**Hand-over after the visit: eight-rotor thermal camera drone**

The customer is an inspection firm whose crews survey roofs and solar fields and help search teams after dark. They want a coaxial drone: four arms, with two propellers one above the other on each. They will build 30 a year for their own crews.

**What it carries**
- Up to 0.5 kg of stabilised cameras.
- Their thermal camera has a body 44.5 mm square and 30 long, and a lens 30 across and 38 long.
- It must look from 20 degrees above the horizon to straight down, and stay level while the aircraft leans 35 degrees.
- A fixed colour camera and a 90 x 48 mm computer card fly too.

**Flight**
- Take-off mass: aim for 5.0 kg.
- Ten minutes of hover, landing with a fifth of the charge left.
- Six-cell packs, 22.2 V, to suit their chargers.
- If one motor stops, it must still land under control.
- Dry weather, up to 35 °C, airspeed up to 12 m/s. The electronics need cover from sun and twigs.

**Handling**
- It travels ready to fly on a van shelf 1.1 m square with 450 mm of headroom.
- Crews land on a flat board, sometimes hard: allow twice the weight. The cameras must clear the board however they hang with the power off.
- A damaged arm must be changed on site without soldering.

**Money and workshop**
- Build cost up to 6,500 euros with cameras, and no more than 1,000 euros of special tooling for the whole aircraft.
- They are a small airframe workshop with two fitters. They have no dust extraction for carbon fibre, so they can't cut it. Bought carbon parts are fine.

---

**What the brief asks of the rotors**

At 5.0 kg each arm lifts 12.3 N in hover. I want about three and a half times that for gusts and for a dead motor, so I size the arms for 43 N at full throttle.

Hover power sets the propeller. Four 15 in discs have 0.456 m² of area, so 49 N needs 328 W ideally, and 570 W at 58% overall efficiency. Power for a given lift goes with the inverse of diameter. With 13 in propellers and 5.3 kg, 80% of 147 Wh lasts just under ten minutes, so 13 in is too small. With 15 in propellers on motors 425 mm from the centre, the rotors cover 982 mm square.

Each motor is a bought 4014 outrunner, 400 rpm/V, driving its propeller directly. Hover takes 0.13 N m of its rated 0.35. Full throttle at 6,800 rpm takes 0.13 x (6,800/3,600)² = 0.46 N m, below the 0.55 peak but only for short bursts. All upper propellers turn one way and all lower ones the other.

**Packs behind, cameras in front**

The arms meet in the middle, and their clamp spans 84 mm along each pair of arms. I put the batteries behind it, so the cameras go in front as a counterweight.

One large pack of the same footprint would be 66 mm thick. Two packs of 138 x 48 x 33 fit side by side between main plates 37 apart, a gap that also suits a 30 mm arm with 3.5 of clamp above and below. Two 3,300 mAh packs hold 147 Wh and give 2 x 3.3 x 35 = 231 A, against 8 x 25 = 200 A at the motors' peak. In parallel without diodes, a full pack plugged in beside a flat one could set it alight, so the two are bought permanently joined as one battery, by a link across their tail ends. It slides in from the tail to a stop and stands out 13 mm to be gripped.

**Arms that house their controllers**

Controllers on the centre frame would crowd it and need long phase leads. I put two in each arm's tip, where the rotors' wash cools the tube. The pair, with a 0.8 mm aluminium heat spreader between them, needs a round bore of 23.3 mm. A 25 x 1 tube offers 23; a 30 x 0.7 tube offers 28.6.

Carbon tube can't be cut here, so the arm is 7075-T6. At 43 N the moment at the clamp's mouth is 43 x 383 = 16.5 N m, which over 461 mm³ gives 36 MPa. Tripled at the root screw's hole, that is 107 MPa, against a fatigue strength of about 160. The tube bends 1.6 mm. I estimate 2.5 K/W from the controllers to the air: 13 K in hover at 5 W, 65 K at full throttle at 26 W.

Folding arms would add four hinges, and the shelf doesn't call for them. Each arm slides into one split cross clamp, kept by a screw and fed through two keyed plugs. The clamp's eight bolts close it by 0.5 mm and then bear on metal spacers, so most of their preload bypasses the nylon.

**A steady camera on two axes**

A third, panning axis would add a 61 g motor and its frame; the aircraft can turn instead. Two direct-drive gimbal motors do roll and tilt. They give 0.06 N m, while 0.42 kg hung 5 mm out of balance needs 0.02. The overhang from the roll motor's front bearing is at most 0.42 x 9.81 x 99 mm = 0.41 N m. With the bearings 12 mm apart, that puts 34 N on the rear one and 38 N on the front one. Six rubber balls between two 1.5 mm plates are meant to keep rotor vibration out of the picture; how soft they must be is still to be worked out.

A closed shell would shut in the pod's 2.9 W. I use a cage of 24 flat radial fins, 1 mm thick, which lets air through.

**Legs that miss the rotors**

Legs under the motors would stand in the lower propellers. Instead two 12 mm legs run from the centre frame out to knees 384 mm apart, and 10 mm skids run back from there to a joiner at the tail.

Landing at twice the weight of 5.3 kg is 104 N, half of it at the tail. That is 26 N on each skid end, and 324 mm away, where the skid leaves its elbow, 8.4 N m over 49 mm³ is 171 MPa. The nylon elbow sees about 21 MPa. Both are below half of what the materials stand, about 500 and 48 MPa. If the tail lands first and takes it all, they double: the tube stands 342 MPa, but 42 is too close to 48 for the elbow.

The legs also keep the pod off the board. However it is turned, it reaches at most 85 mm below the point where its axes cross. That point stands 119 mm up, so 34 mm stays free. With 40 mm less height, the pod would keep only 2.5 mm within its working angles, and a hard landing could put it on the board. Hanging limp beyond those angles, it could touch the board even at rest, as 79 mm is less than 85. If twice the weight comes down on the knees alone, each takes 52 N. A leg 341 mm long, with its knee 216 mm out, then gives 52 x 216² x 341 / (3 x 71,700 x 444) = 9 mm. I allow as much again for the nylon at its root and 3 mm for the damper balls, 21 mm in all.

**Thirty a year and almost no tooling**

Seventeen shapes are nylon parts, some with bores at odd angles. Moulds for them would far exceed the tooling limit, so they are sintered in PA12. Their seats for bonded tubes get 0.4 mm of play on the diameter.

Plates and fins are phenolic laminate, routed flat; it has about half the density of aluminium. Round caps and rings are turned from 6061. The yoke is 5052 sheet, which takes its bends.

The cover follows the same rule. A formed canopy needs a mould, so mine is a flat 0.6 mm sheet of 7075, bent only at its feet, that two wire strings hold in a bow. At a radius of 206 mm its stress is 71,700 x 0.6 / (2 x 206) = 104 MPa. Two screws and a reclosable pad hold it.

**Power and leads**

Each pack has its own anti-spark XT90 at the tail. A power board above the clamp feeds the eight controllers, and the arms' leads rise to it through a 32 mm well. The autopilot has a fuse of its own, as does the gimbal's regulator, so a stalled gimbal can't stop the autopilot. The board's four outlets all differ, so no lead fits another rail. Phase leads leave through the arms' end caps and loop to the motors. The pod's cable ends in a slack loop.

**Building and repairing it**

1. Build the four arms complete with motors and controllers.
2. Build the gimbal and hang it under the bottom plate.
3. Add the clamp, its spacers and the top plate with the power board.
4. Push the landing gear together with slow epoxy, bolt it on wet and let it cure standing on a flat plate.
5. Plug in the arms, slide them to their shoulders, fit the root screws and tighten the clamp.
6. Add the computer, radios, cover and mast, and the propellers last.

To change an arm, take off the cover, slacken the clamp, take out the root screw, draw the arm and unplug it.

**Check against the brief**

- Take-off mass 5.0 kg: missed. I estimate 5.1 kg without cables and 5.3 with them. Aluminium tubes are part of the price of not cutting carbon. Will the customer take 5.3 kg, plus what the changes below add, if it still hovers for ten minutes?
- Cameras 0.5 kg: missed with this pod. The set housed here weighs 0.19 kg, or 0.31 with its pod. A full 0.5 kg needs another pod and a new check of bearings and dampers, and cuts the hover to about 10.1 minutes.
- Thermal camera, colour camera and computer: all carried.
- Ten minutes with a fifth left: to be flown at the final mass. On paper it is 10.9 minutes at 5.3 kg, with 622 W for the rotors and 21 W for the electronics. But the full 0.5 kg of cameras leaves 10.1, or under ten in air at 35 °C, and the new pod and panels take more, so it needs larger packs. Fourteen minutes to empty is short for search work.
- 22.2 V: met.
- View: met in hover, 25 degrees up to 90 down, with 45 degrees of roll each way. Missed when the aircraft leans forward: past 5 degrees the camera no longer reaches 20 above the horizon, and past 25 it can't reach the horizon. When it leans back at all, the camera can't look straight down. The tilt travel must grow to 20 + 35 = 55 degrees up and 90 + 35 = 125 down; the pod's clearances and cable have to be worked out for that, and the cover's nose, which at 55 up stands in the middle of the view, must be cut back.
- One motor stopped: to be tested. If the remaining rotor gives only two fifths of its pair's 43 N, that is 17 N against a share of 13.
- Shelf: met, 982 mm square and 423 high.
- Landing at twice the weight: met by calculation when level, but not shown on the tail alone. The elbow needs a thicker wall for that; then to be drop-tested.
- Cameras clear of the board: met by calculation with this pod, which has 34 mm free at any tilt and roll and loses 21 in a hard landing; to be drop-tested. The pod for 0.5 kg needs the same sum again.
- Arm change without soldering: met.
- Cover for the electronics: partly met. The bow shields the autopilot and receiver from above, but it is open at the sides and has a slot at the rear, and the GPS compass stands above it, in a plastic case of its own. Laminate panels must close the sides, and the slot as far back as the mast, with gaps for the leads; the heat underneath has to be checked. The gimbal's controller, a bare board under the bottom plate, needs a guard too.
- Airspeed 12 m/s and 35 °C: to be tested. Long full throttle would bring the controllers to 35 + 65 = 100 °C, to be compared with their limit first. The motors are open, so dry weather only.
- Build cost and tooling: not costed. Both must be priced before release, against 6,500 and 1,000 euros. Sintered, routed and sawn parts, the sprung cover and bought motors serve both, and no piece needs a mould.

Weak spots I accept, all but the last:
- The nylon clamp gives, so the arm's tip may move about 5 mm at full throttle.
- The centre of mass lies about 11 mm behind the rotors' centre.
- On the ground the skids bend about 8 mm at the tail, so the aircraft sits slightly nose-up.
- The motors' supply has no fuse, and pulling both tail plugs is the only hard isolation. Can the customer's crews work with that, or must a single pull-out link go in ahead of the power board?

The model below still has the narrow tilt, the open cover and the pod for only 0.19 kg of cameras. All three hold up its release, as do the elbow, the packs and the costs.

design.py (build123d, millimetres) builds the pieces and their assembly, and ends with product, the parts list, where each made piece names the folder of its shop programs. Its other words: bodies: what moves as one, the first standing still; joins: how the copies of a body hold; joints: a tree, each at 0 in the pose drawn; cables: drawn only; order: each copy with the way it comes from, and how far; show: about six seconds of the product at work; in_place: wound, tied or threaded where it sits; yearly: how many are made in a year; spec: the ratings, loads, sizes and flows of such a product; drives: what moves each axis; tools: tool points with their payload; balances: it walks, flies, swims or balances. Part 1 of 4:

FILE: design.py
"""A coaxial eight-rotor aircraft with a thermal camera on a two-axis gimbal.

+x points aft and -y is the left side. Heights in the size list count from the plane of the arm axes.
"""

import math

from build123d import *


# Materials
LAMINATE = "phenolic laminate"
SLENDER = "aluminium 7075-T6"
NYLON, ALUMINIUM, BENT_SHEET, ANTENNA_PLASTIC = "PA12", "aluminium 6061-T6", "aluminium 5052-H32", "PVC"

# Holes and fits
M2_CLEAR, M25_CLEAR, M3_CLEAR = 2.4, 2.9, 3.4
PLATE_HOLE = 3.2  # close fit for M3 in laminate
SMALL_PILOT, LARGE_PILOT = 1.7, 2.3  # for the 2.2 and 2.9 thread-forming screws
BOND, SINTER_PLAY = 0.2, 0.4  # play on the diameter of a turned seat, and of a sintered one
KEY_HOLE = 4  # lets a hexagon key through a plate
LEAD_IN = 0.5

# Centre frame
ARM_HEIGHT = 293
PLATE, THIN_PLATE, PLATE_GAP = 2, 1.5, 37
INNER = PLATE_GAP / 2
OUTER = INNER + PLATE
TAIL_X, WAIST_EDGE = 198, [(-92, 42), (-30, 42), (-22, 49), (165, 49)]  # half outline
TOP_EDGE = [(-143, 33), (-110, 33), *WAIST_EDGE, (180, 62), (TAIL_X, 62)]
BOTTOM_EDGE = [(-192, 32), (-130, 32), *WAIST_EDGE, (178, 74), (TAIL_X, 74)]
BAY_WINDOW, NOSE_WINDOW = (130, 92, 30), (-118, 28, 36)  # in the top plate: centre, length, width
CORNER_R, SLOT_R = 4, 2
WELL_D = 32  # the leads of all arms rise through it
CABLE_HOLE_X, NOSE_HOLE, CABLE_HOLE, GROMMET_BORE, GROMMET_LIP = 48, (-163, 0), 14, 11, (17, 1.2)
ARCH_FEET = [(192.5, 55), (192.5, -55)]
TAIL_POST = (190, 0)
FRAME_POSTS = [(-137, 27), (-137, -27), (138, 0), *ARCH_FEET, TAIL_POST]
POST_D, POST_THREAD = 5, 9
SLEEVED_POSTS, SHRINK_WALL = [FRAME_POSTS[2], TAIL_POST], 0.3  # sleeves keep the soft packs off the posts between them

# Arms and their clamps
ARM_ANGLES = (225, 315, 135, 45)  # front left, rear left, front right, rear right
MOTOR_R = 425
TUBE_D, TUBE_WALL = 30, 0.7
TUBE_FROM, TUBE_TO = 16.5, 456
CLOSING_GAP = 0.6
CROSS_REACH, CROSS_W, CROSS_BOLT, CROSS_EAR = 42, 44, (36, 19), 8
WELL_NOTCH, NOTCH_R = 16, 1  # opens the well into each bore, so that no shoulder ends thinner than 1.5
CROSS_DOWEL, CROSS_DOWEL_R = (2.9, 1.6), 24  # two on each half locate it in its plate
SPACER_WALL, CROSS_SQUEEZE = 0.9, 0.5  # the bolts close the clamp by this much, and then bear on metal spacers
ROOT_SCREW, ROOT_HOLE = CROSS_BOLT[0], 3  # a screw clocks each arm and keeps it in
PEG_D, PEG_H, PEG_HOLE = 3.7, 3, 4  # the pegs clock each motor block
BLOCK_L, BLOCK_W, BLOCK_H, BLOCK_BULGE = 62, 44, 20, 52
BLOCK_BOLT, BLOCK_EAR = (28, 22), 10
SADDLE_T, BLOCK_WALL = 8, 2  # hollow between its two saddles
BLOCK_PEG = (BLOCK_L - SADDLE_T) / 2
CAP_D, CAP_T, CAP_SPIGOT, CAP_HOLE, CAP_BORE = 33, 1.5, 6, 11, 25
CAP_SPIGOT_D = TUBE_D - 2 * TUBE_WALL - BOND
SLEEVE_D = TUBE_D - 2 * TUBE_WALL - SINTER_PLAY
SLEEVE_FLANGE, SLEEVE_L, SLEEVE_BORE, SLEEVE_BRIDGE = 1, 28, 25, (16.5, 26, 15)  # bridge: from, to, wide
XT30, XT30_NOSE, XT30_PITCH = (12, 5.2, 15), (5, 3.6, 13.4), 5  # the XT30 (2+2) plug's sizes: two poles, and a pair of signal pins
ARM_SOCKET_AT, ARM_PLUG_L = 29, 8
CARRIER_WEB, CARRIER_RING, CARRIER_WINDOW, CARRIER_FORK, BUSH_WALL = 2, 12, (36, 16), (10, 4, 14), 1
ESC, ESC_FROM = (50, 7, 20), 320
SPREADER_T, SPREADER_L, SPREADER_BEND, SPREADER_FLAT, SPREADER_WRAP, PASTE = 0.8, 62, 1, 1, 60, 0.05

# Rotor motors, size 4014
MOTOR_D, MOTOR_H, MOTOR_PCD = 44.7, 34.5, 25  # four M3 on the 25 circle of this motor class
BAND_FROM, BAND_TO, BAND_WALL = 10, 26, 1
MOTOR_TEETH, MOTOR_POLES, TOOTH_W, AIR_GAP = 18, 24, 2, 0.25
STATOR_D, STATOR_FROM, STATOR_H, STATOR_BORE = 40, 11, 14, 13
MOTOR_SHAFT, MOTOR_BEARING, MOTOR_BEARING_Z = 4, (9, 4), (2, 23)  # bearings 684
MOTOR_SEAT = BLOCK_H + PLATE

# Propellers, 15 x 5 in: radius, leading edge, trailing edge, height of the leading edge, pitch angle, thickness
BLADE = [
    (5, 8, -8, 0, 0, 2.6), (13, 8.5, -8.5, 0.2, 2, 2.6), (24, 10.5, -13, 1, 11, 2.8), (38, 13, -21, 1.4, 15.5, 2.8),
    (55, 14.5, -24, 1.5, 16, 2.6), (80, 14, -21.5, 1.5, 14, 2.2), (110, 12, -17, 1.5, 10.5, 1.8),
    (140, 9.5, -12.5, 1.6, 8.3, 1.4), (166, 6.5, -9, 1.8, 7, 1.2), (182, 3, -6.5, 1.9, 6.3, 1), (190.5, -1.5, -4.5, 1.8, 6, 0.8),
]
HUB_D, HUB_T, PROP_SCREW_PITCH = 22, 3.3, 12  # two M3, 12 apart, as on all direct-mount propellers
PROP_CAP_D, PROP_CAP_T, PROP_CAP_BORE, PROP_CAP_EDGE, COUNTERSINK_D = 20, 2.5, 4.1, 0.3, 6.8
ROTOR_NAMES = [f"{arm} {level}" for arm in ("front left", "rear left", "front right", "rear right") for level in ("upper", "lower")]
ROTOR_ANGLES = (-51, 62, -75, -22, 57, -6, -68, -23)
ROTOR_HANDS = (1, -1) * 4  # +1 turns anticlockwise seen from above

# Landing gear: the corners of its left half
HIP, HEEL = Vector(-24, -26, -OUTER), Vector(180, 0, -285)
KNEE = Vector(-162, -192, -282)
LEG_D, SKID_D, GEAR_WALL = 12, 10, 0.8
SOCKET_D, SOCKET_L, SOCKET_FLOOR, SOCKET_FLANGE = 18, 44, 14, 4
ELBOW_D, ELBOW_R, ELBOW_LEG, ELBOW_SKID, ELBOW_FLOOR = 18, 16, 76, 68, 36
ELBOW_COLLAR, ELBOW_WEB, WEB_T = (20, 4), 56, 3
JOINER_D, JOINER_L, JOINER_FLOOR = 16, 38, 12
PATCH_AT, PATCH_L, PATCH_T = 82, 30, 1.5

# Arch: a flat sheet that its two strings spring into a bow, at 105 MPa. They pull 11 N together, of which air at 15 m/s takes away 3.
ARCH_T, ARCH_R, ARCH_CROWN = 0.6, 206, (-36, 98)
ARCH_NOSE, ARCH_NOSE_ANGLE, ARCH_TAIL_ANGLE, ARCH_FOOT_R = 42, 67, 23, 12
ARCH_HALF_WIDTHS, ARCH_WIDEST = (35, 80, 62), 230  # front edge, widest, feet; and how far along it is widest
ARCH_SLOT, ARCH_SLOT_FROM = 52, 335
ARCH_CORNER, ARCH_EDGE = 2, 0.2  # its corners are rounded, and its cut edges are broken by hand on both faces before the paint
STRING_ANCHORS = ((11, 29), (392, 56))  # along the arch, and to each side
STRING_EYE, EYE_BARREL, EYE_ANGLE = (6.5, 0.5), (2.4, 5), 45  # across and thick; across and long; bent toward the string
ARCH_PAD, ARCH_PAD_X = (12, 20, 5.5), -15

# Deck, power board and the modules on the top plate
DECK_SIDE, DECK_R, DECK_PITCH = 60, 4.5, 51
BOARD_T, BOARD_POST, BOARD_STUD, DECK_POST, BOARD_WELL = 2.4, 8, 6, 30, 7
BOARD_Z = OUTER + BOARD_POST
DECK_Z = BOARD_Z + BOARD_T + DECK_POST
ESC_PADS, ESC_PAD_SIDE = (12.5, 7.5), 3.4  # plus and minus, along and beside each arm's axis
PACK_PADS, PACK_PAD_PITCH = (25.5, 16.5), 5.8  # plus and minus rows behind the centre
PACK_HOLE, ESC_HOLE = 3.8, 1.8  # for 10 and 16 AWG leads
OUTLETS = {"gimbal": (-25.5, 2), "video": (-25.5, 12), "computer": (25.5, 0.5), "power unit": (-25.5, -8)}  # on the board
AUTOPILOT, AUTOPILOT_AT = (52, 15, 40), (-59, -33.5)
IMU, IMU_AT, IMU_PAD = (41, 31, 32), (-75, 0), (36, 26, 3)
PMU, PMU_AT = (40, 28, 10), (8, 0)
VTX, RECEIVER, RECEIVER_X = (52, 34, 21.5), (31, 24, 8), -5.5
VTX_Z = DECK_Z + THIN_PLATE
ARCH_PAD_Z = VTX_Z + VTX[2] + RECEIVER[2]
MAST_AT, MAST_D, GPS_D, GPS_T, GPS_Z = (155, 0), 4, 52, 11, 119
FERRULE_D, FERRULE_L, FERRULE_FLANGE, FERRULE_BORE, FERRULE_SEAT = 7, 15, (17, 1.5), 8, 4.1
FERRULE_SCREWS, MAST_PIN, MAST_PIN_AT = [(6, 0), (-6, 0)], 1.5, 4  # screws and cross pins keep the compass facing forward
REGULATOR, REGULATOR_X = (60, 42, 24), -121

# Batteries: two soft packs slide in between the plates from the tail
PACK_VOLTS = 22.2
PACK, PACK_R, BAY = (138, 48, 33), 3, (73, 27)
GRIP_PAD, STRAP_W, STRAP_T, STRAP_AT = (122, 24, 2), 16, 1, 48
STOP_T, STOP_PLAY, STOP_CHEEK, STOP_WALL, STOP_SCREWS = 2, 0.5, (15, 9), (80, 24), [(-4.5, 16), (-4.5, -16)]  # cheek: long, high; wall: wide, high
XT90, XT90_NOSE, XT90_PITCH, XT90_PIN, XT90_Z = (16, 10.3, 21), (9, 7.7, 18.4), 10.9, 4.5, 2.5  # the XT90 plug's sizes
DOCK_AT, DOCK_L, DOCK_W, DOCK_TOP, DOCK_SCREWS = (TAIL_X, 66), 17.5, 14, 15, [(-5.5, 0), (-13.5, 0)]
PACK_LEAD, PACK_LEAD_AT = 4.2, (14, 11.5)  # across; where the leads leave the pack's end
PACK_LINK = (9, 36, 3.5)  # joins the two packs behind the tail post and under the tail strap

# Tray, computer and what hangs with them
TRAY_POST, TRAY_POSTS = 55, [(62, 31), (62, -31), TAIL_POST]
TRAY_Z = -OUTER - TRAY_POST
TRAY_EDGE = [(26, 27), (50, 27), (56, 37), (70, 37), (78, 27), (150, 27), (200, 17), (274, 17)]
TRAY_WINDOW = (88.5, 68, 14)  # centre, length, width
BOX, BOX_X, BOX_WALL, BOX_R, LID_H = (116, 54, 41), 82, 1.8, 7, 9
BOX_COLUMNS, COLUMN_D = [(sx * 49.5, sy * 21.5) for sx in (1, -1) for sy in (1, -1)], 6.5
COMPUTER, COMPUTER_Z = (90, 48, 1.6), 13
COMPUTER_HOLES = [(sx * 41, sy * 20) for sx in (1, -1) for sy in (1, -1)]
PORTS = {"usb": (-16, (12, 4.6)), "av": (15, (4, 4)), "video": (31, (10.5, 3.2))}  # place under the box, size of the plug's shell
PORT_DEPTH, PORT_GRIP, POWER_PORT, POWER_PORT_Z = 8, 0.04, (9.6, 9.6), 21
HARNESS_PORT, HARNESS_PORT_AT = (12, 4), (-31, 8)
LAMP, LAMP_X, LAMP_WINDOW = (25, 25, 8), 224, (11, 4)
ANTENNA_AT, ANTENNA_D, ANTENNA_WALL, ANTENNA_L = (68, -42), 3, 0.7, 82
ANTENNA_HOLDER, HOLDER_SCREW_X = (12, 15), -2
ANTENNA_WAY, ANTENNA_TURN = 1.8, 2.5  # each lead comes in from behind, and turns this far above its tube
ANTENNAS = [((1.5, 2.2, -9), (-0.35, -0.06, -1)), ((1.5, -2.2, -9), (-0.3, -0.22, -1))]  # root in the holder, direction

# Fixed camera
CAMERA_AT, CAMERA_BODY, CAMERA_LENS, LENS_DROP = (-168, 64), (24, 32, 32), (30, 41), 17
LENS_MOUNT = (12, 5)  # S-mount, M12 x 0.5
BRACKET_EDGE = [(-192, 19), (-168, 19), (-168, 44), (-156, 50), (-156, 80), (-180, 80), (-180, 56), (-192, 38)]
BRACKET_BOLTS, CAMERA_SCREWS = [(-186, 25), (-174, 25)], [(0, 9), (0, -9)]

# Gimbal mount
GIMBAL_POST, GIMBAL_POSTS = 30, [(x, side * y) for x, y in ((-173, 13), (-152, 13), (-70, 15)) for side in (1, -1)]
DAMPERS = [(x, side * y) for x, y in ((-197, 12.5), (-135, 30), (-106, 30)) for side in (1, -1)]
DAMPER_D, DAMPER_H, DAMPER_HOLE, DAMPER_LIP = 17, 14, 8, (11.5, 1.5)
UPPER_DAMPER_EDGE = [(-205, 21), (-165, 21), (-143, 38), (-98, 38), (-82, 21), (-64, 21)]
LOWER_DAMPER_EDGE = [(-205, 21), (-165, 21), (-143, 38), (-98, 38)]
UPPER_DAMPER_Z = -OUTER - GIMBAL_POST - THIN_PLATE
LOWER_DAMPER_Z = UPPER_DAMPER_Z - DAMPER_H - THIN_PLATE
CONTROLLER_X, CONTROLLER_SIDE, CONTROLLER_PITCH, CONTROLLER_POST, CONTROLLER_T = -102, 50, 45, 10, 1.6
STRUT_GAP, STRUT_TIP, STRUT_FOOT = 35, (-191, -71.5, -77.5), -183
STRUT_OUTSIDE, STRUT_INSIDE = (-140, -160.5, 91), (-145, -165.5, 87)  # centre and radius
STRUT_BRACES = [(-79.5, -100), (-187, -74.5)]
SADDLE, SADDLE_X, SADDLE_PITCH, SADDLE_SCREW_Z = (40, STRUT_GAP, 10), -160, 28, -74.3
TIE_W, TIE_T, TIE_BAR = 2.5, 1, (3, 2)
TIE_LOOP = [(4, 4.3), (8, 4.6), (10.7, 1.8)]  # half of it: out from the roll motor's back, and to the side

# Gimbal: the pod stands right of the roll axis, where it balances the tilt motor and the yoke
POD_OFFSET, ROLL_SLOPE, ROLL, TILT = 13, 6, 8, 16
ROLL_AT = (-170, 0, -174)
GIMBAL_D, GIMBAL_H, GIMBAL_BASE, GIMBAL_SQUARE, GIMBAL_PCD = 35, 21, 5, 19, 16  # four M2.5 behind, four M2 in the rotor
GIMBAL_STATOR = (28, 7.5, 8, 13)  # across, from, high, bore
GIMBAL_TEETH, GIMBAL_POLES = 12, 14
GIMBAL_SHAFT, GIMBAL_BEARING, GIMBAL_BEARING_Z = 5, (11, 4), (1, 13)
ROLL_FACE, TILT_FACE = 93, -36
MOUNT_T, MOUNT_H, MOUNT_SCREW_PITCH, SPOT_FACE, ROTOR_PAD = 6, 40, 30, (5.2, 2), 5
TILT_MOUNT_T, YOKE_SCREWS = MOUNT_T - SPOT_FACE[1], [(9, 0), (-9, 0)]
YOKE_T, YOKE_H, YOKE_HUB, YOKE_KNEE, YOKE_ANGLE, YOKE_BEND_R, YOKE_END, YOKE_END_R = ROTOR_PAD, 13, 26, 22, 35, 12, -15, 5  # gives 0.2 under the pod
YOKE_Y = POD_OFFSET + TILT_FACE - GIMBAL_H - TILT_MOUNT_T - YOKE_T / 2
YOKE_TIE_X, YOKE_TIE_LOOP = 45, [(-YOKE_T / 2, YOKE_H / 2), (YOKE_T / 2, YOKE_H / 2), (YOKE_T / 2 + 1.7, 0.6)]  # holds the tilt motor's lead

# Pod: x runs aft along the optical axis
FINS, FIN_T, CUT_FINS, MOTOR_WINDOW = 24, 1, (11, 12, 13), 19.5
FIN_OUTSIDE = [(-65, 25.5), (-28, 45.5), (14, 53), (42, 48), (66, 35), (74.5, 26), (80, 15)]
FIN_INSIDE = [(72, 11), (45, 30.5), (8, 39), (-30, 35), (-57, 20.5)]
NOSE_RING, TAIL_RING = (-65, -57, 48), (72, 79, 30)  # from, to, across
HOOP, HOOP_H, HOOP_T = [(-57, 15.8), (-34, 22.35), (42, 22.35), (72, 4.5)], 16, 2.4  # inner face
HUB_RING = (30, 24)
CORE_SIDE, CORE_L, CORE_Z, LENS_D, LENS_L = 44.5, 30, 3, 30, 38
RECORDER, RECORDER_X, RECORDER_Z = (34, CORE_SIDE, 24), 25, -4  # placed to balance the pod on its tilt axis
POD_SCREWS = [(x, z) for x in (-23, 28) for z in (-4, 4)]  # the last pair holds the hood too
HOOD_FINS, HOOD_T, HOOD_W = range(2, 11), 2, 7  # these fins lift off together
HOOD_SPINE = [(-60, 18.4), (-57, 18.4), (-34, 26), (42, 26), (72, 4.5), (75, 4.5)]  # its underside
BEZEL_D, BEZEL_L, BEZEL_MOUTH, BEZEL_LIP, BEZEL_BEVEL = 34, 5, 26, 2, 1
EYE, EYE_Z = (14, 7.8, 4.3), -16.5


# ---------------------------------------------------------------- shared geometry

UP, FLIP = (Align.CENTER, Align.CENTER, Align.MIN), Rot(180, 0, 0)
HANGING = (Align.CENTER, Align.CENTER, Align.MAX)
ONWARD = (Align.MIN, Align.CENTER, Align.CENTER)


def polar(radius, angle):
    return radius * math.cos(math.radians(angle)), radius * math.sin(math.radians(angle))


def square(pitch):
    return [(sx * pitch / 2, sy * pitch / 2) for sx in (1, -1) for sy in (1, -1)]


def diagonal_holes(circle):
    return [polar(circle / 2, angle) for angle in (45, 135, 225, 315)]


def turned(points, angle):
    return [tuple(Vector(point).rotate(Axis.Z, angle))[:2] for point in points]


def mirrored(half):
    return [*half, *[(x, -y) for x, y in reversed(half)]]


def right_side(point):
    return Vector(point.X, -point.Y, point.Z)


def along(start, way):
    """The place whose z axis leaves start that way."""
    return Plane(start, z_dir=way).location


def corner(apex, first, second):
    """The place at apex whose x axis points to first, and whose xy plane holds second."""
    return Plane(apex, x_dir=first - apex, z_dir=(first - apex).cross(second - apex)).location


def outline(points, radius=0, plane=Plane.XY):
    with BuildSketch(plane) as sketch:
        Polygon(*points, align=None)
        if radius:
            fillet(sketch.vertices(), radius)
    return sketch.sketch


def half_section(*points):
    """An outline of (radius, height) points, to be revolved about z."""
    return outline(points, plane=Plane.XZ)


def seat(diameter, floor, mouth):
    """The half section of a blind bore along z with a lead-in at its mouth."""
    r = diameter / 2
    return [(0, floor), (r, floor), (r, mouth - LEAD_IN), (r + LEAD_IN, mouth), (0, mouth)]


def bore_at(place, diameter, floor, mouth):
    with BuildPart() as bore:
        revolve(half_section(*seat(diameter, floor, mouth)), Axis.Z)
    return place * bore.part


def strip(start, steps, thickness):
    """The side view of a bent strip. From the place start its middle runs along x, by steps of (straight, turn to the left, radius)."""
    def beside(place, side):
        return (place * Pos(0, side * thickness / 2)).position

    with BuildSketch() as view:
        with BuildLine():
            here = start
            for straight, turn, radius in steps:
                bend, pivot = here * Pos(straight, 0), Pos(0, math.copysign(radius, turn))
                arc = [bend * pivot * Rot(0, 0, angle) * pivot.inverse() for angle in (0, turn / 2, turn)]
                for side in (1, -1):
                    if straight:
                        Line(beside(here, side), beside(bend, side))
                    if turn:
                        ThreePointArc(*[beside(place, side) for place in arc])
                here = arc[-1]
            for end in (start, here):
                Line(beside(end, 1), beside(end, -1))
        make_face()
    return view.sketch


CROSS_BOLTS = [point for angle in ARM_ANGLES for point in turned([CROSS_BOLT, (CROSS_BOLT[0], -CROSS_BOLT[1])], angle)]
SOCKET_BOLTS = [(x, y) for x, y in CROSS_BOLTS if y < 0 and x < CROSS_BOLT[0]]
CROSS_DOWELS = [polar(CROSS_DOWEL_R, angle) for angle in (45, 225)]
ROOT_SCREWS = [polar(ROOT_SCREW, angle) for angle in ARM_ANGLES]
BLOCK_BOLTS = [(sx * BLOCK_BOLT[0], sy * BLOCK_BOLT[1]) for sx in (1, -1) for sy in (1, -1)]
DECK_POSTS = turned(square(DECK_PITCH), 45)
CONTROLLER_POSTS = [(CONTROLLER_X + x, y) for x, y in square(CONTROLLER_PITCH)]
BAYS = [Pos(BAY[0], side * BAY[1]) for side in (1, -1)]
DOCKS = [Pos(DOCK_AT[0], side * DOCK_AT[1]) for side in (1, -1)]
PACK_Z = GRIP_PAD[2] + PACK[2] / 2 - INNER
CABLE_HOLES = [(CABLE_HOLE_X, 0), (-CABLE_HOLE_X, 0)]
SADDLE_SCREWS = [SADDLE_X - SADDLE_PITCH / 2, SADDLE_X + SADDLE_PITCH / 2]
ROLL_FRAME = Pos(*ROLL_AT) * Rot(0, -ROLL_SLOPE, 0)
MOUNT_SCREWS = [(ROLL_FRAME * Pos(ROLL_FACE + GIMBAL_H + MOUNT_T / 2, 0, side * MOUNT_SCREW_PITCH / 2)).position for side in (1, -1)]
STRUT_SCREWS = [(x, SADDLE_SCREW_Z) for x in SADDLE_SCREWS] + [(point.X, point.Z) for point in MOUNT_SCREWS]
KNEE_ANGLE = (HIP - KNEE).get_angle(HEEL - KNEE)
HEEL_ANGLE = (KNEE - HEEL).get_angle(right_side(KNEE) - HEEL)
LEG_L = (KNEE - HIP).length - SOCKET_FLOOR - ELBOW_FLOOR
SKID_L = (KNEE - HEEL).length - JOINER_FLOOR - ELBOW_FLOOR
MAST_L = GPS_Z - OUTER - 2 * (FERRULE_L - FERRULE_BORE)
TUBE_HOLES = ((ROOT_SCREW - TUBE_FROM, ROOT_HOLE), (MOTOR_R - BLOCK_PEG - TUBE_FROM, PEG_HOLE))
SPREADER_FROM, ESC_Y = ESC_FROM - 1, (SPREADER_T + ESC[1]) / 2


# ---------------------------------------------------------------- standard parts


def make_cap_screw(d, length):
    """ISO 4762."""
    head, key = {2: (3.8, 1.5), 3: (5.5, 2.5)}[d]
    with BuildPart() as screw:
        Cylinder(head / 2, d, align=UP)
        chamfer(screw.edges().sort_by(Axis.Z)[-1], d / 12)
        Cylinder(d / 2, length, align=HANGING)
        with BuildSketch(Plane.XY.offset(d)):
            RegularPolygon(key / 2, 6, major_radius=False)
        extrude(amount=-0.55 * d, mode=Mode.SUBTRACT)
    return screw.part


def make_button_screw(d, length):
    """ISO 7380."""
    head, high, key = {2.5: (4.7, 1.4, 1.5), 3: (5.7, 1.65, 2)}[d]
    with BuildPart() as screw:
        with BuildSketch(Plane.XZ):
            with BuildLine():
                Polyline((0.22 * head, high), (0, high), (0, -length), (d / 2, -length), (d / 2, 0), (head / 2, 0), (head / 2, 0.25))
                RadiusArc((head / 2, 0.25), (0.22 * head, high), -0.6 * head)
            make_face()
        revolve(axis=Axis.Z)
        with BuildSketch(Plane.XY.offset(high)):
            RegularPolygon(key / 2, 6, major_radius=False)
        extrude(amount=-1, mode=Mode.SUBTRACT)
    return screw.part


def make_countersunk_screw(length):
    """ISO 10642, M3."""
    with BuildPart() as screw:
        revolve(half_section((0, 0), (0, -length), (1.5, -length), (1.5, -1.86), (3.36, 0)), Axis.Z)
        with BuildSketch():
            RegularPolygon(1, 6, major_radius=False)
        extrude(amount=-1.2, mode=Mode.SUBTRACT)
    return screw.part


def make_tapping_screw(d, length):
    """Thread-forming pan head screw."""
    head, high = {2.2: (4.2, 1.8), 2.9: (5.5, 2.4)}[d]
    with BuildPart() as screw:
        revolve(half_section((0, high), (0, -length), (0.1 * d, -length), (d / 2, 0.8 * d - length), (d / 2, 0),
                             (head / 2, 0), (head / 2, 0.6 * high), (head / 3, high)), Axis.Z)
        with Locations((0, 0, high)):
            Box(head / 2, 0.5, high, mode=Mode.SUBTRACT)
            Box(0.5, head / 2, high, mode=Mode.SUBTRACT)
    return screw.part


def make_lock_nut(d=3, flange=0):
    """ISO 10511, or DIN 6926 with a flange."""
    flats, high, collar = {2: (4, 1.6, 0.6), 3: (5.5, 2.4, 1.6)}[d]
    with BuildPart() as nut:
        with BuildSketch():
            RegularPolygon(flats / 2, 6, major_radius=False)
        extrude(amount=high)
        with Locations((0, 0, high)):
            Cone(flats / 2 - 0.15, 0.4 * flats, collar, align=UP)
        if flange:
            Cylinder(flange / 2, 0.7, align=UP)
        Hole(d / 2)
    return nut.part


def make_standoff(length, stud=0):
    """A round M3 standoff on z = 0, tapped from both ends or with a stud on top."""
    with BuildPart() as post:
        Cylinder(POST_D / 2, length, align=UP)
        Cylinder(1.5, min(POST_THREAD, length - 2), align=UP, mode=Mode.SUBTRACT)
        with Locations((0, 0, length)):
            if stud:
                Cylinder(1.5, stud, align=UP)
            else:
                Cylinder(1.5, POST_THREAD, align=HANGING, mode=Mode.SUBTRACT)
    return post.part


def make_grommet():
    """Its groove takes a main plate that lies on z = 0."""
    bore, groove, rim, lip = GROMMET_BORE / 2, CABLE_HOLE / 2, GROMMET_LIP[0] / 2, GROMMET_LIP[1]
    with BuildPart() as grommet:
        revolve(half_section((bore, -lip), (rim - 1, -lip), (rim, 0), (groove, 0), (groove, PLATE), (rim, PLATE), (rim - 1, PLATE + lip), (bore, PLATE + lip)), Axis.Z)
    return grommet.part


def make_bearing(bore, outside, width):
    """A shielded ball bearing inside a bought motor."""
    r, rim, land = bore / 2, outside / 2, (outside - bore) / 7
    with BuildPart() as bearing:
        revolve(half_section((r, 0), (r + land, 0), (r + land, 0.3), (rim - land, 0.3), (rim - land, 0), (rim, 0), (rim, width),
                             (rim - land, width), (rim - land, width - 0.3), (r + land, width - 0.3), (r + land, width), (r, width)), Axis.Z)
    return bearing.part


# ---------------------------------------------------------------- motors and propellers (bought)


def make_stator(diameter, start, height, bore, teeth):
    """The lamination stack."""
    with BuildPart() as stack:
        with BuildSketch(Plane.XY.offset(start)):
            Circle(diameter / 2)
            Circle(diameter / 2 - 1, mode=Mode.SUBTRACT)
            with PolarLocations(diameter / 2, teeth, 180 / teeth):
                Rectangle(4, 1.6, mode=Mode.SUBTRACT)
            with PolarLocations(0, teeth):
                Rectangle(diameter / 2 - 0.5, TOOTH_W, align=(Align.MIN, Align.CENTER))
            Circle(bore / 2 + 2)
            Circle(bore / 2, mode=Mode.SUBTRACT)
        extrude(amount=height)
    return stack.part


def make_winding(diameter, start, height, bore, teeth, terminal=0):
    """A coil on each tooth, the ring of links under them, and the terminal that the leads leave."""
    root, tip, turn = bore / 2 + 2.2, diameter / 2 - 1.6, 1.7
    flank = math.tan(math.pi / teeth)
    with BuildPart() as winding:
        with BuildSketch(Plane.XY.offset(start - turn)):
            with PolarLocations(0, teeth):
                Polygon(*mirrored([(root, root * flank - 0.25), (tip, tip * flank - 0.5)]), align=None)
        extrude(amount=height + 2 * turn)
        with BuildSketch(Plane.XY.offset(start - turn - 0.4)):
            Circle(tip - 1.5)
            Circle(root + 1, mode=Mode.SUBTRACT)
        extrude(amount=0.8)
        with Locations((0, 0, start)), PolarLocations(0, teeth):
            Box(diameter / 2, TOOTH_W, height, align=(Align.MIN, Align.CENTER, Align.MIN), mode=Mode.SUBTRACT)
        if terminal:
            with Locations((terminal - 1.5, 0, start - turn)):
                Box(3, 8, 7, align=HANGING)
    return winding.part


def magnet_section(stator, inside, poles):
    with BuildSketch() as magnets:
        Circle(inside + 0.2)
        Circle(stator / 2 + AIR_GAP, mode=Mode.SUBTRACT)
        with PolarLocations(inside, poles):
            Rectangle(6, stator / 22, mode=Mode.SUBTRACT)
    return magnets.sketch


def make_motor_base():
    rim, hub, top = MOTOR_D / 2, STATOR_BORE / 2, MOTOR_BEARING_Z[1] + MOTOR_BEARING[1]
    with BuildPart() as base:
        revolve(half_section((3, 0), (17, 0), (rim, 5.5), (rim, BAND_FROM - 0.5), (rim - 1.5, BAND_FROM - 0.5), (rim - 1.5, 6),
                             (hub + 1.5, 6), (hub + 1.5, STATOR_FROM), (hub, STATOR_FROM), (hub, top), (3, top)), Axis.Z)
        with BuildSketch():
            with PolarLocations(0, 4):
                Polygon(*mirrored([(11, 4.3), (rim + 1, 10)]), align=None)
        extrude(amount=6.5, mode=Mode.SUBTRACT)
        Cylinder(MOTOR_BEARING[0] / 2, MOTOR_BEARING_Z[0] + MOTOR_BEARING[1], align=UP, mode=Mode.SUBTRACT)
        with Locations((0, 0, MOTOR_BEARING_Z[1])):
            Cylinder(MOTOR_BEARING[0] / 2, MOTOR_BEARING[1], align=UP, mode=Mode.SUBTRACT)
        with Locations(*diagonal_holes(MOTOR_PCD)):
            Cylinder(1.5, 6, align=UP, mode=Mode.SUBTRACT)
    return base.part


def make_motor_ring():
    """The steel flux ring with its magnets."""
    with BuildPart() as ring:
        with Locations((0, 0, BAND_FROM)):
            Cylinder(MOTOR_D / 2, BAND_TO - BAND_FROM, align=UP)
            Cylinder(MOTOR_D / 2 - BAND_WALL, BAND_TO - BAND_FROM, align=UP, mode=Mode.SUBTRACT)
        extrude(Pos(0, 0, STATOR_FROM) * magnet_section(STATOR_D, MOTOR_D / 2 - BAND_WALL, MOTOR_POLES), STATOR_H)
    return ring.part


def make_motor_bell():
    rim, bore = MOTOR_D / 2, MOTOR_SHAFT / 2
    with BuildPart() as bell:
        revolve(half_section((bore, BAND_TO + 1), (bore + 0.7, BAND_TO + 1), (bore + 0.7, BAND_TO + 2.5), (9.5, BAND_TO + 2.5), (11, MOTOR_H - 3),
                             (rim - 1.5, BAND_TO + 0.6), (rim - 1.5, BAND_TO), (rim, BAND_TO), (rim, BAND_TO + 1.8), (11, MOTOR_H), (bore, MOTOR_H)), Axis.Z)
        with PolarLocations(0, 6, 30):
            add(extrude(outline(mirrored([(11.5, 3), (19.3, 7)]), 1.5), MOTOR_H, dir=(0, 0, 1), mode=Mode.PRIVATE), mode=Mode.SUBTRACT)
        with GridLocations(PROP_SCREW_PITCH, 0, 2, 1):
            Hole(1.5)
    return bell.part


def make_motor_shaft():
    """The shaft with its retaining clip; its end pilots the propeller."""
    r, clip = MOTOR_SHAFT / 2, MOTOR_BEARING_Z[0]
    with BuildPart() as shaft:
        revolve(half_section((0, 0.4), (r, 0.4), (r, clip - 0.7), (r + 0.7, clip - 0.7), (r + 0.7, clip - 0.05), (r, clip - 0.05),
                             (r, MOTOR_H + HUB_T + 1.5), (r - LEAD_IN, MOTOR_H + HUB_T + 2), (0, MOTOR_H + HUB_T + 2)), Axis.Z)
    return shaft.part


def blade_section(radius, lead, trail, rise, angle, thickness, hand):
    chord, drop = lead - trail, (lead - trail) * math.tan(math.radians(angle))
    camber = min(angle, 10) / 300 * chord

    def point(share, fullness):
        return hand * (lead - share * chord), rise - share * drop + 4 * camber * share * (1 - share) + fullness * thickness / 2

    fullness = ((1, 0.12), (0.7, 0.7), (0.35, 1), (0.1, 0.75))
    with BuildSketch(Plane.YZ.offset(radius)) as section:
        with BuildLine():
            skin = Spline(*[point(s, f) for s, f in fullness], point(0, 0), *[point(s, -f) for s, f in reversed(fullness)])
            Line(skin @ 1, skin @ 0)
        make_face()
    return section.sketch


def make_propeller(hand):
    with BuildPart() as propeller:
        blade = loft([blade_section(*row, hand) for row in BLADE])
        add(blade, rotation=(0, 0, 180))
        Cylinder(HUB_D / 2, HUB_T)
        Hole(MOTOR_SHAFT / 2 + 0.025)
        with GridLocations(PROP_SCREW_PITCH, 0, 2, 1):
            Hole(PLATE_HOLE / 2)
    return propeller.part


def make_gimbal_base():
    _, start, _, bore = GIMBAL_STATOR
    top = GIMBAL_BEARING_Z[1] + GIMBAL_BEARING[1]
    with BuildPart() as base:
        revolve(half_section((GIMBAL_SHAFT / 2 + 2, 0), (GIMBAL_D / 2 - 0.8, 0), (GIMBAL_D / 2, 0.8), (GIMBAL_D / 2, GIMBAL_BASE), (bore / 2 + 1, GIMBAL_BASE),
                             (bore / 2 + 1, start), (bore / 2, start), (bore / 2, top), (GIMBAL_SHAFT / 2 + 2, top)), Axis.Z)
        Cylinder(GIMBAL_BEARING[0] / 2, GIMBAL_BEARING_Z[0] + GIMBAL_BEARING[1], align=UP, mode=Mode.SUBTRACT)
        with Locations((0, 0, GIMBAL_BEARING_Z[1])):
            Cylinder(GIMBAL_BEARING[0] / 2, GIMBAL_BEARING[1], align=UP, mode=Mode.SUBTRACT)
        with Locations(*square(GIMBAL_SQUARE)):
            Cylinder(1.25, GIMBAL_BASE, align=UP, mode=Mode.SUBTRACT)
    return base.part


def make_gimbal_shaft():
    """Hardened, with its retaining clip."""
    r, clip = GIMBAL_SHAFT / 2, GIMBAL_BEARING_Z[0] - 0.05
    with BuildPart() as shaft:
        revolve(half_section((0, 0.4), (r + 0.6, 0.4), (r + 0.6, clip), (r, clip), (r, GIMBAL_H - 0.2), (0, GIMBAL_H - 0.2)), Axis.Z)
    return shaft.part


def make_gimbal_rotor():
    """The cup with its magnets, and the seam of its lid."""
    rim, r, seam = GIMBAL_D / 2, GIMBAL_SHAFT / 2, GIMBAL_H - 5
    top = GIMBAL_BEARING_Z[1] + GIMBAL_BEARING[1]
    with BuildPart() as rotor:
        revolve(half_section((r, top), (r + 0.7, top), (r + 0.7, top + 0.6), (rim - 1.5, top + 0.6), (rim - 1.5, GIMBAL_BASE + 0.6), (rim, GIMBAL_BASE + 0.6),
                             (rim, seam - 0.4), (rim - 0.4, seam), (rim, seam + 0.4), (rim, GIMBAL_H - 1), (rim - 1, GIMBAL_H), (r, GIMBAL_H)), Axis.Z)
        extrude(Pos(0, 0, GIMBAL_STATOR[1]) * magnet_section(GIMBAL_STATOR[0], rim - 1.5, GIMBAL_POLES), GIMBAL_STATOR[2])
        with Locations(*diagonal_holes(GIMBAL_PCD)):
            Hole(1)
    return rotor.part


# ---------------------------------------------------------------- centre frame and arms


def make_top_plate():
    with BuildPart() as plate:
        with BuildSketch():
            add(outline(mirrored(TOP_EDGE), CORNER_R))
            Circle(WELL_D / 2, mode=Mode.SUBTRACT)
            with Locations(*CABLE_HOLES):
                Circle(CABLE_HOLE / 2, mode=Mode.SUBTRACT)
            with Locations((BAY_WINDOW[0], 0)), GridLocations(0, 2 * BAY[1], 1, 2):
                SlotOverall(*BAY_WINDOW[1:], mode=Mode.SUBTRACT)
            with Locations((NOSE_WINDOW[0], 0)):
                RectangleRounded(*NOSE_WINDOW[1:], 2 * CORNER_R, mode=Mode.SUBTRACT)
            with Locations(*CROSS_BOLTS, *ROOT_SCREWS, *turned(CROSS_DOWELS, 45), *FRAME_POSTS, *DECK_POSTS):
                Circle(PLATE_HOLE / 2, mode=Mode.SUBTRACT)
            with Locations(MAST_AT), Locations(*FERRULE_SCREWS):
                Circle(M2_CLEAR / 2, mode=Mode.SUBTRACT)
        extrude(amount=PLATE)
    return plate.part


def make_bottom_plate():
    with BuildPart() as plate:
        with BuildSketch():
            add(outline(mirrored(BOTTOM_EDGE), CORNER_R))
            with Locations(*CABLE_HOLES, NOSE_HOLE):
                Circle(CABLE_HOLE / 2, mode=Mode.SUBTRACT)
            with Locations((BAY[0] + STRAP_AT, 0)):
                RectangleRounded(STRAP_W + 5, 2 * BAY[1] - PACK[1] + 1, SLOT_R, mode=Mode.SUBTRACT)
            with Locations(*CROSS_BOLTS, *turned(CROSS_DOWELS, -45), *FRAME_POSTS, *TRAY_POSTS[:2], *GIMBAL_POSTS, *CONTROLLER_POSTS, *BRACKET_BOLTS,
                           (ANTENNA_AT[0] + HOLDER_SCREW_X, ANTENNA_AT[1])):
                Circle(PLATE_HOLE / 2, mode=Mode.SUBTRACT)
            with Locations((BAY[0], 0)), Locations(*STOP_SCREWS):
                Circle(PLATE_HOLE / 2, mode=Mode.SUBTRACT)
            with Locations(*DOCKS), Locations(*DOCK_SCREWS):
                Circle(PLATE_HOLE / 2, mode=Mode.SUBTRACT)
        extrude(amount=PLATE)
    return plate.part


def peg_section():
    """A peg that stands on the tube's top and reaches into its hole."""
    r, tip = PEG_D / 2, TUBE_D / 2 - PEG_H
    return half_section((0, tip), (r - LEAD_IN, tip), (r, tip + LEAD_IN), (r, TUBE_D / 2 + 1), (0, TUBE_D / 2 + 1))


def make_cross_half():
    """The upper half of the clamp that takes all four arm roots; the lower one is the same, turned over. Each arm slides in to a shoulder."""
    with BuildPart() as half:
        with BuildSketch(Plane.XY.offset(CLOSING_GAP / 2)) as plan:
            Rectangle(2 * CROSS_REACH, CROSS_W)
            Rectangle(CROSS_W, 2 * CROSS_REACH)
            fillet(plan.vertices(), 1)
            with Locations(*turned(CROSS_BOLTS, 45)):
                Circle(CROSS_EAR / 2)
                Circle((POST_D + SINTER_PLAY) / 2, mode=Mode.SUBTRACT)
            Circle(WELL_D / 2, mode=Mode.SUBTRACT)
            for angle in (0, 90):
                RectangleRounded(2 * TUBE_FROM, WELL_NOTCH, NOTCH_R, rotation=angle, mode=Mode.SUBTRACT)
        extrude(amount=INNER - CLOSING_GAP / 2)
        Cylinder(SLEEVE_BORE / 2, 2 * CROSS_REACH, rotation=(0, 90, 0), mode=Mode.SUBTRACT)
        Cylinder(SLEEVE_BORE / 2, 2 * CROSS_REACH, rotation=(90, 0, 0), mode=Mode.SUBTRACT)
        with PolarLocations(0, 4):
            add(bore_at(Rot(0, 90, 0), TUBE_D, TUBE_FROM - SLEEVE_FLANGE, CROSS_REACH), mode=Mode.SUBTRACT)
        with PolarLocations(ROOT_SCREW, 4):
            Hole(LARGE_PILOT / 2)
        with Locations((0, 0, INNER)), Locations(*CROSS_DOWELS):
            Cylinder(CROSS_DOWEL[0] / 2, CROSS_DOWEL[1], align=UP)
        chamfer(half.edges().group_by(Axis.Z)[-1], LEAD_IN)
    return half.part


def make_tube(diameter, wall, length):
    with BuildPart() as tube:
        Cylinder(diameter / 2, length, align=UP)
        if wall:
            Hole(diameter / 2 - wall)
    return tube.part


def make_arm_tube():
    with BuildPart() as tube:
        with BuildSketch(Plane.YZ):
            Circle(TUBE_D / 2)
            Circle(TUBE_D / 2 - TUBE_WALL, mode=Mode.SUBTRACT)
        extrude(amount=TUBE_TO - TUBE_FROM)
        for x, diameter in TUBE_HOLES:
            with Locations((x, 0)):
                Hole(diameter / 2)
    return tube.part


def keyed_section(width, height, x=0, z=0):
    """The outline of an upright XT plug, across x; its two bevels key it."""
    key = width / 3
    return outline([(-width / 2, height / 2), (-width / 2, key - height / 2), (key - width / 2, -height / 2), (width / 2 - key, -height / 2),
                    (width / 2, key - height / 2), (width / 2, height / 2)], plane=Plane.YZ.offset(x) * Pos(0, z))


def make_root_sleeve():
    """Backs the tube under the cross clamp. Its bridge takes the root screw, and holds the arm's two sockets against a shoulder."""
    r, bore, (near, far, wide) = SLEEVE_D / 2, SLEEVE_BORE / 2, SLEEVE_BRIDGE
    with BuildPart() as sleeve:
        revolve(outline([(-SLEEVE_FLANGE, bore + LEAD_IN), (0, bore), (SLEEVE_L, bore), (SLEEVE_L, r - LEAD_IN), (SLEEVE_L - 1, r),
                         (0, r), (0, TUBE_D / 2 - 0.3), (-SLEEVE_FLANGE, TUBE_D / 2 - 0.3)]), Axis.X)
        with BuildSketch(Plane.YZ.offset(near)):
            Circle(r - LEAD_IN)
            Rectangle(wide, TUBE_D, mode=Mode.INTERSECT)
        extrude(amount=far - near)
        pocket = extrude(keyed_section(XT30[1] + SINTER_PLAY, XT30[2] + SINTER_PLAY, ARM_SOCKET_AT - TUBE_FROM), XT30[0], dir=(1, 0, 0), mode=Mode.PRIVATE)
        window = extrude(keyed_section(*XT30_NOSE[1:], near), SLEEVE_L, dir=(1, 0, 0), mode=Mode.PRIVATE)
        with GridLocations(0, 2 * ESC_PAD_SIDE, 1, 2):
            add([pocket, window], mode=Mode.SUBTRACT)
        with Locations((TUBE_HOLES[0][0], 0, r)):
            Hole(LARGE_PILOT / 2, depth=5)
    return sleeve.part


def make_arm_socket():
    with BuildPart() as socket:
        extrude(keyed_section(*XT30[1:]), XT30[0], dir=(1, 0, 0))
        extrude(keyed_section(*XT30_NOSE[1:]), XT30_NOSE[0], dir=(1, 0, 0), mode=Mode.SUBTRACT)
    return socket.part


def make_arm_plug():
    with BuildPart() as plug:
        extrude(keyed_section(*XT30[1:]), ARM_PLUG_L, dir=(-1, 0, 0))
        extrude(keyed_section(XT30_NOSE[1] + PORT_GRIP, XT30_NOSE[2]), XT30_NOSE[0], dir=(1, 0, 0))
    return plug.part


def make_carrier():
    """Draws out of the arm's tip with the end cap; x runs inward. It lines the cap's hole, takes the motor block's pegs
    in its ring, and holds the heat spreader in its fork."""
    r, bore, peg = SLEEVE_D / 2, SLEEVE_BORE / 2, TUBE_TO - TUBE_FROM - TUBE_HOLES[1][0]
    bush, disc = (CAP_HOLE - SINTER_PLAY) / 2, (CAP_BORE - SINTER_PLAY) / 2
    near, far = peg - CARRIER_RING / 2, peg + CARRIER_RING / 2
    crotch, (deep, thick, high) = TUBE_TO - SPREADER_FROM - SPREADER_L, CARRIER_FORK
    with BuildPart() as carrier:
        with BuildSketch(Plane.XZ):
            Polygon(*mirrored([(1, disc - 0.3), (CAP_SPIGOT + 1, disc - 0.3), (CAP_SPIGOT + 4, r - 0.6), (far, r - 0.6), (crotch - 2, high / 2)]), align=None)
            Rectangle(*CARRIER_WINDOW, align=(Align.MIN, Align.CENTER), mode=Mode.SUBTRACT)
        extrude(amount=CARRIER_WEB / 2, both=True)
        revolve(outline([(-CAP_T, bush - BUSH_WALL), (CARRIER_WEB - LEAD_IN, bush - BUSH_WALL), (CARRIER_WEB, bush), (CARRIER_WEB, disc),
                         (0, disc), (0, bush), (-CAP_T, bush)]), Axis.X)
        revolve(outline([(near, bore), (far, bore), (far, r - LEAD_IN), (far - 1, r), (near, r)]), Axis.X)
        with Locations((crotch - 3, 0, 0)):
            Box(deep + 3, thick, high, align=ONWARD)
        with Locations((crotch, 0, 0)):
            Box(deep, SPREADER_T + SINTER_PLAY, high, align=ONWARD, mode=Mode.SUBTRACT)
        with Locations(*[along((peg, 0, side * TUBE_D / 2), (0, 0, side)) for side in (1, -1)]):
            Hole((PEG_HOLE + SINTER_PLAY) / 2, depth=PEG_H + LEAD_IN)
    return carrier.part


SPREADER_R, SPREADER_FOLD_R = TUBE_D / 2 - TUBE_WALL - PASTE - SPREADER_T / 2, SPREADER_BEND + SPREADER_T / 2
SPREADER_WEB = math.sqrt((SPREADER_R - SPREADER_FOLD_R) ** 2 + SPREADER_FLAT**2 - SPREADER_FOLD_R**2)
SPREADER_FOLD = 90 + math.degrees(math.atan(SPREADER_FOLD_R / SPREADER_WEB) + math.atan(SPREADER_FLAT / (SPREADER_R - SPREADER_FOLD_R)))
SPREADER_STEPS = [(SPREADER_WEB, SPREADER_FOLD, SPREADER_FOLD_R), (SPREADER_FLAT, SPREADER_WRAP, SPREADER_R)]


def make_spreader():
    """A speed controller is bonded to each side of its web. Its two curved flanges spring against the arm's bore (50 MPa) on thermal paste, and the arm
    sheds the heat in the rotors' wash: 2.5 K/W for the pair, which is 13 K in hover (5 W) and 65 K at full throttle (26 W)."""
    with BuildPart() as spreader:
        with BuildSketch():
            with PolarLocations(0, 2):
                add(strip(Pos(), SPREADER_STEPS, SPREADER_T))
        extrude(amount=SPREADER_L / 2, both=True)
    return spreader.part


CAP_PROFILE = [(CAP_HOLE / 2, 0), (CAP_BORE / 2, 0), (CAP_BORE / 2, -CAP_SPIGOT), (CAP_SPIGOT_D / 2 - LEAD_IN, -CAP_SPIGOT),
               (CAP_SPIGOT_D / 2, LEAD_IN - CAP_SPIGOT), (CAP_SPIGOT_D / 2, 0), (CAP_D / 2, 0),
               (CAP_D / 2, CAP_T - LEAD_IN), (CAP_D / 2 - LEAD_IN, CAP_T), (CAP_HOLE / 2 + LEAD_IN, CAP_T), (CAP_HOLE / 2, CAP_T - LEAD_IN)]


def make_end_cap():
    with BuildPart() as cap:
        revolve(half_section(*CAP_PROFILE), Axis.Z)
    return cap.part


def block_plan():
    with BuildSketch() as plan:
        Rectangle(BLOCK_L, BLOCK_W)
        Circle(BLOCK_BULGE / 2)
        with Locations(*BLOCK_BOLTS):
            Circle(BLOCK_EAR / 2)
        fillet(plan.vertices().filter_by(lambda v: abs(v.X) < BLOCK_BOLT[0] + BLOCK_EAR / 2 - 0.1), SLOT_R)
        with Locations(*BLOCK_BOLTS):
            Circle(PLATE_HOLE / 2, mode=Mode.SUBTRACT)
    return plan.sketch


def make_block_half():
    with BuildPart() as half:
        with BuildSketch(Plane.XY.offset(CLOSING_GAP / 2)):
            add(block_plan())
            RectangleRounded(BLOCK_L - 2 * SADDLE_T, BLOCK_W - 2 * BLOCK_WALL, CORNER_R, mode=Mode.SUBTRACT)
            with BuildSketch(mode=Mode.SUBTRACT):
                Circle(BLOCK_BULGE / 2 - BLOCK_WALL)
                Rectangle(BLOCK_L - 2 * SADDLE_T, BLOCK_BULGE, mode=Mode.INTERSECT)
        extrude(amount=BLOCK_H - CLOSING_GAP / 2)
        Cylinder(TUBE_D / 2, 2 * BLOCK_L, rotation=(0, 90, 0), mode=Mode.SUBTRACT)
        with Locations((-BLOCK_PEG, 0)):
            add(revolve(peg_section(), Axis.Z, mode=Mode.PRIVATE))
        with Locations(*BLOCK_BOLTS):
            Hole(M3_CLEAR / 2)
    return half.part


def make_motor_plate():
    with BuildPart() as plate:
        with BuildSketch():
            add(block_plan())
            Circle(5, mode=Mode.SUBTRACT)  # relief for the shaft's clip
            with Locations(*diagonal_holes(MOTOR_PCD)):
                Circle(PLATE_HOLE / 2, mode=Mode.SUBTRACT)
        extrude(amount=PLATE)
    return plate.part

def make_propeller_cap():
    with BuildPart() as cap:
        Cylinder(PROP_CAP_D / 2, PROP_CAP_T, align=UP)
        chamfer(cap.edges().sort_by(Axis.Z)[-1], PROP_CAP_EDGE)
        Hole(PROP_CAP_BORE / 2)
        with Locations((0, 0, PROP_CAP_T)), GridLocations(PROP_SCREW_PITCH, 0, 2, 1):
            CounterSinkHole(M3_CLEAR / 2, COUNTERSINK_D / 2, counter_sink_angle=90)
    return cap.part


def make_esc():
    with BuildPart() as esc:
        Box(*ESC, align=ONWARD)
        fillet(esc.edges().filter_by(Axis.X), 2)
    return esc.part


# ---------------------------------------------------------------- landing gear


def make_left_socket():
    axis = along(HIP, KNEE - HIP)
    with BuildPart() as socket:
        with Locations(axis):
            Cylinder(SOCKET_D / 2, SOCKET_L, align=UP)
            Cone(SOCKET_D / 2 + 3, SOCKET_D / 2, SOCKET_FLOOR + 4, align=UP)
            Cylinder(SOCKET_D / 2 + 3, SOCKET_D, align=HANGING)
        split(bisect_by=Plane.XY.offset(-OUTER), keep=Keep.BOTTOM)
        rear, side, front = sorted(SOCKET_BOLTS, reverse=True)
        pad = [(rear[0] + 6, rear[1] - 6), (rear[0] + 6, rear[1] + 6), (side[0] + 4, side[1] + 14), (front[0] + 16, front[1] + 6),
               (front[0] - 5, front[1] + 6), (front[0] - 5, side[1] - 3), (side[0] - 8, side[1] - 6)]
        extrude(outline(pad, CORNER_R, Plane.XY.offset(-OUTER)), SOCKET_FLANGE, dir=(0, 0, -1))
        add(bore_at(axis, LEG_D + SINTER_PLAY, SOCKET_FLOOR, SOCKET_L), mode=Mode.SUBTRACT)
        with Locations(*SOCKET_BOLTS):
            Hole((POST_D + BOND) / 2, depth=OUTER + SOCKET_FLANGE)
    return socket.part


def make_right_socket():
    with BuildPart() as socket:
        add(mirror(make_left_socket(), Plane.XZ, mode=Mode.PRIVATE))
    return socket.part


def make_elbow():
    """The skid leaves along x and the leg in the xy plane, so one piece serves both sides."""
    leg, skid = along((0, 0, 0), (*polar(1, KNEE_ANGLE), 0)), along((0, 0, 0), (1, 0, 0))
    with BuildPart() as elbow:
        with BuildLine() as path:
            FilletPolyline((ELBOW_SKID, 0), (0, 0), polar(ELBOW_LEG, KNEE_ANGLE), radius=ELBOW_R)
        with BuildSketch(Plane.YZ.offset(ELBOW_SKID)):
            Circle(ELBOW_D / 2)
        sweep(path=path.line)
        with Locations(skid * Pos(0, 0, ELBOW_SKID - ELBOW_COLLAR[1])):
            Cylinder(ELBOW_COLLAR[0] / 2, ELBOW_COLLAR[1], align=HANGING)
        with BuildSketch():
            Polygon((ELBOW_FLOOR - 8, 1), (ELBOW_WEB, 1), polar(ELBOW_WEB, KNEE_ANGLE), polar(ELBOW_FLOOR - 8, KNEE_ANGLE), align=None)
        extrude(amount=WEB_T / 2, both=True)
        add(bore_at(leg, LEG_D + SINTER_PLAY, ELBOW_FLOOR, ELBOW_LEG), mode=Mode.SUBTRACT)
        add(bore_at(skid, SKID_D + SINTER_PLAY, ELBOW_FLOOR, ELBOW_SKID), mode=Mode.SUBTRACT)
    return elbow.part


def make_joiner():
    sleeves = [along((0, 0, 0), (*polar(1, angle), 0)) for angle in (0, HEEL_ANGLE)]
    with BuildPart() as joiner:
        with BuildSketch() as plan:
            for angle in (0, HEEL_ANGLE):
                Rectangle(JOINER_L, JOINER_D, rotation=angle, align=(Align.MIN, Align.CENTER))
            Circle(JOINER_D / 2)
        extrude(amount=JOINER_D / 2, both=True)
        mouths = [joiner.faces().sort_by_distance(polar(JOINER_L, angle))[0] for angle in (0, HEEL_ANGLE)]
        rims = [edge for mouth in mouths for edge in mouth.edges()]
        fillet([edge for edge in joiner.edges() if edge not in rims and abs(edge.center().Z) > 1], JOINER_D / 2 - 2)
        for sleeve in sleeves:
            add(bore_at(sleeve, SKID_D + SINTER_PLAY, JOINER_FLOOR, JOINER_L), mode=Mode.SUBTRACT)
    return joiner.part


def make_leg_patch():
    """Stuck round the front half of a leg."""
    with BuildPart() as patch:
        with BuildSketch(Plane.YZ):
            Circle(LEG_D / 2 + PATCH_T)
            Circle(LEG_D / 2, mode=Mode.SUBTRACT)
            split(bisect_by=Plane.YZ)
        extrude(amount=PATCH_L)
    return patch.part


# ---------------------------------------------------------------- arch

ARCH_MID_R, FOOT_MID_R = ARCH_R - ARCH_T / 2, ARCH_FOOT_R + ARCH_T / 2
BOW_END = ARCH_NOSE + ARCH_MID_R * math.radians(ARCH_NOSE_ANGLE + ARCH_TAIL_ANGLE)
_slope = math.radians(ARCH_TAIL_ANGLE)
ARCH_RAMP = (ARCH_CROWN[1] - ARCH_R + ARCH_MID_R * math.cos(_slope) - FOOT_MID_R * (1 - math.cos(_slope)) - OUTER - ARCH_T / 2) / math.sin(_slope)
FOOT_FROM = BOW_END + ARCH_RAMP
FOOT_TO = FOOT_FROM + FOOT_MID_R * _slope
FOOT_X = ARCH_CROWN[0] + (ARCH_MID_R + FOOT_MID_R) * math.sin(_slope) + ARCH_RAMP * math.cos(_slope)
ARCH_L = FOOT_TO + TAIL_X - FOOT_X


def on_arch(run):
    """The place in the middle of the sheet, that far from its front edge: x runs aft along it and z outward."""
    if run <= BOW_END:
        bow = max(run, ARCH_NOSE)
        angle = math.degrees((bow - ARCH_NOSE) / ARCH_MID_R) - ARCH_NOSE_ANGLE
        return Pos(ARCH_CROWN[0], 0, ARCH_CROWN[1] - ARCH_R) * Rot(0, angle, 0) * Pos(run - bow, 0, ARCH_MID_R)
    if run <= FOOT_FROM:
        return on_arch(BOW_END) * Pos(run - BOW_END, 0, 0)
    bend = min(run, FOOT_TO)
    return on_arch(FOOT_FROM) * Pos(0, 0, FOOT_MID_R) * Rot(0, -math.degrees((bend - FOOT_FROM) / FOOT_MID_R), 0) * Pos(run - bend, 0, -FOOT_MID_R)


def arch_half_width(run):
    """In the flat, each side is two arcs that meet where the sheet is widest."""
    front, widest, rear = ARCH_HALF_WIDTHS
    span, sag = (ARCH_WIDEST, widest - front) if run < ARCH_WIDEST else (ARCH_L - ARCH_WIDEST, widest - rear)
    radius = (span**2 + sag**2) / (2 * sag)
    return widest - radius + math.sqrt(radius**2 - (run - ARCH_WIDEST) ** 2)


ARCH_HOLES = [(run, side * y) for run, y in STRING_ANCHORS for side in (1, -1)] + [(FOOT_TO + x - FOOT_X, y) for x, y in ARCH_FEET]


def make_arch():
    """The bow with its two legs, and the flat nose ahead of it."""
    def side_view(run, lift):
        point = (on_arch(run) * Pos(0, 0, lift)).position
        return point.X, point.Z

    runs = [ARCH_NOSE + (ARCH_L + 4 - ARCH_NOSE) * k / 24 for k in range(25)]
    widths = [on_arch(run) * Rot(0, 90, 0) * Rectangle(10 * ARCH_T, 2 * arch_half_width(run)) for run in runs]  # its sides stand square to the sheet
    with BuildPart() as arch:
        with BuildSketch(Plane.XZ):
            with BuildLine():
                for lift in (ARCH_T / 2, -ARCH_T / 2):
                    for start, end in ((BOW_END, FOOT_FROM), (FOOT_TO, ARCH_L)):
                        Line(side_view(start, lift), side_view(end, lift))
                    for start, end in ((ARCH_NOSE, BOW_END), (FOOT_FROM, FOOT_TO)):
                        ThreePointArc(*[side_view(run, lift) for run in (start, (start + end) / 2, end)])
                for run in (ARCH_NOSE, ARCH_L):
                    Line(side_view(run, ARCH_T / 2), side_view(run, -ARCH_T / 2))
            make_face()
        extrude(amount=ARCH_HALF_WIDTHS[1] + 5, both=True)
        loft(widths, mode=Mode.INTERSECT)
        with BuildSketch(Plane(on_arch(0))):
            with BuildLine():
                for side in (1, -1):
                    ThreePointArc(*[(run, side * arch_half_width(run)) for run in (0, ARCH_NOSE / 2, ARCH_NOSE)])
                for run in (0, ARCH_NOSE):
                    Line((run, arch_half_width(run)), (run, -arch_half_width(run)))
            make_face()
        extrude(amount=ARCH_T / 2, both=True)
        with BuildSketch(Plane(on_arch(ARCH_SLOT_FROM))):
            with Locations((ARCH_R, 0)):
                SlotOverall(2 * ARCH_R, ARCH_SLOT)
        extrude(amount=40, both=True, mode=Mode.SUBTRACT)
        ends = [arch.faces().sort_by(Axis.X)[0], *arch.faces().group_by(Axis.X)[-1]]
        fillet([edge for end in ends for edge in end.edges().sort_by(SortBy.LENGTH)[:2]], ARCH_CORNER)
        rim = arch.faces().filter_by(lambda face: face.area < ARCH_T * face.outer_wire().length)
        chamfer(rim.edges() & (arch.faces() - rim).edges(), ARCH_EDGE)
        with Locations(*[on_arch(run) * Pos(0, y, 0) for run, y in ARCH_HOLES]):
            Cylinder(M3_CLEAR / 2, 4, mode=Mode.SUBTRACT)
    return arch.part


EYE_NECK = along((STRING_EYE[0] / 2 + 1.5, 0, -EYE_BARREL[0] / 2), (polar(1, EYE_ANGLE)[0], 0, -polar(1, EYE_ANGLE)[1]))
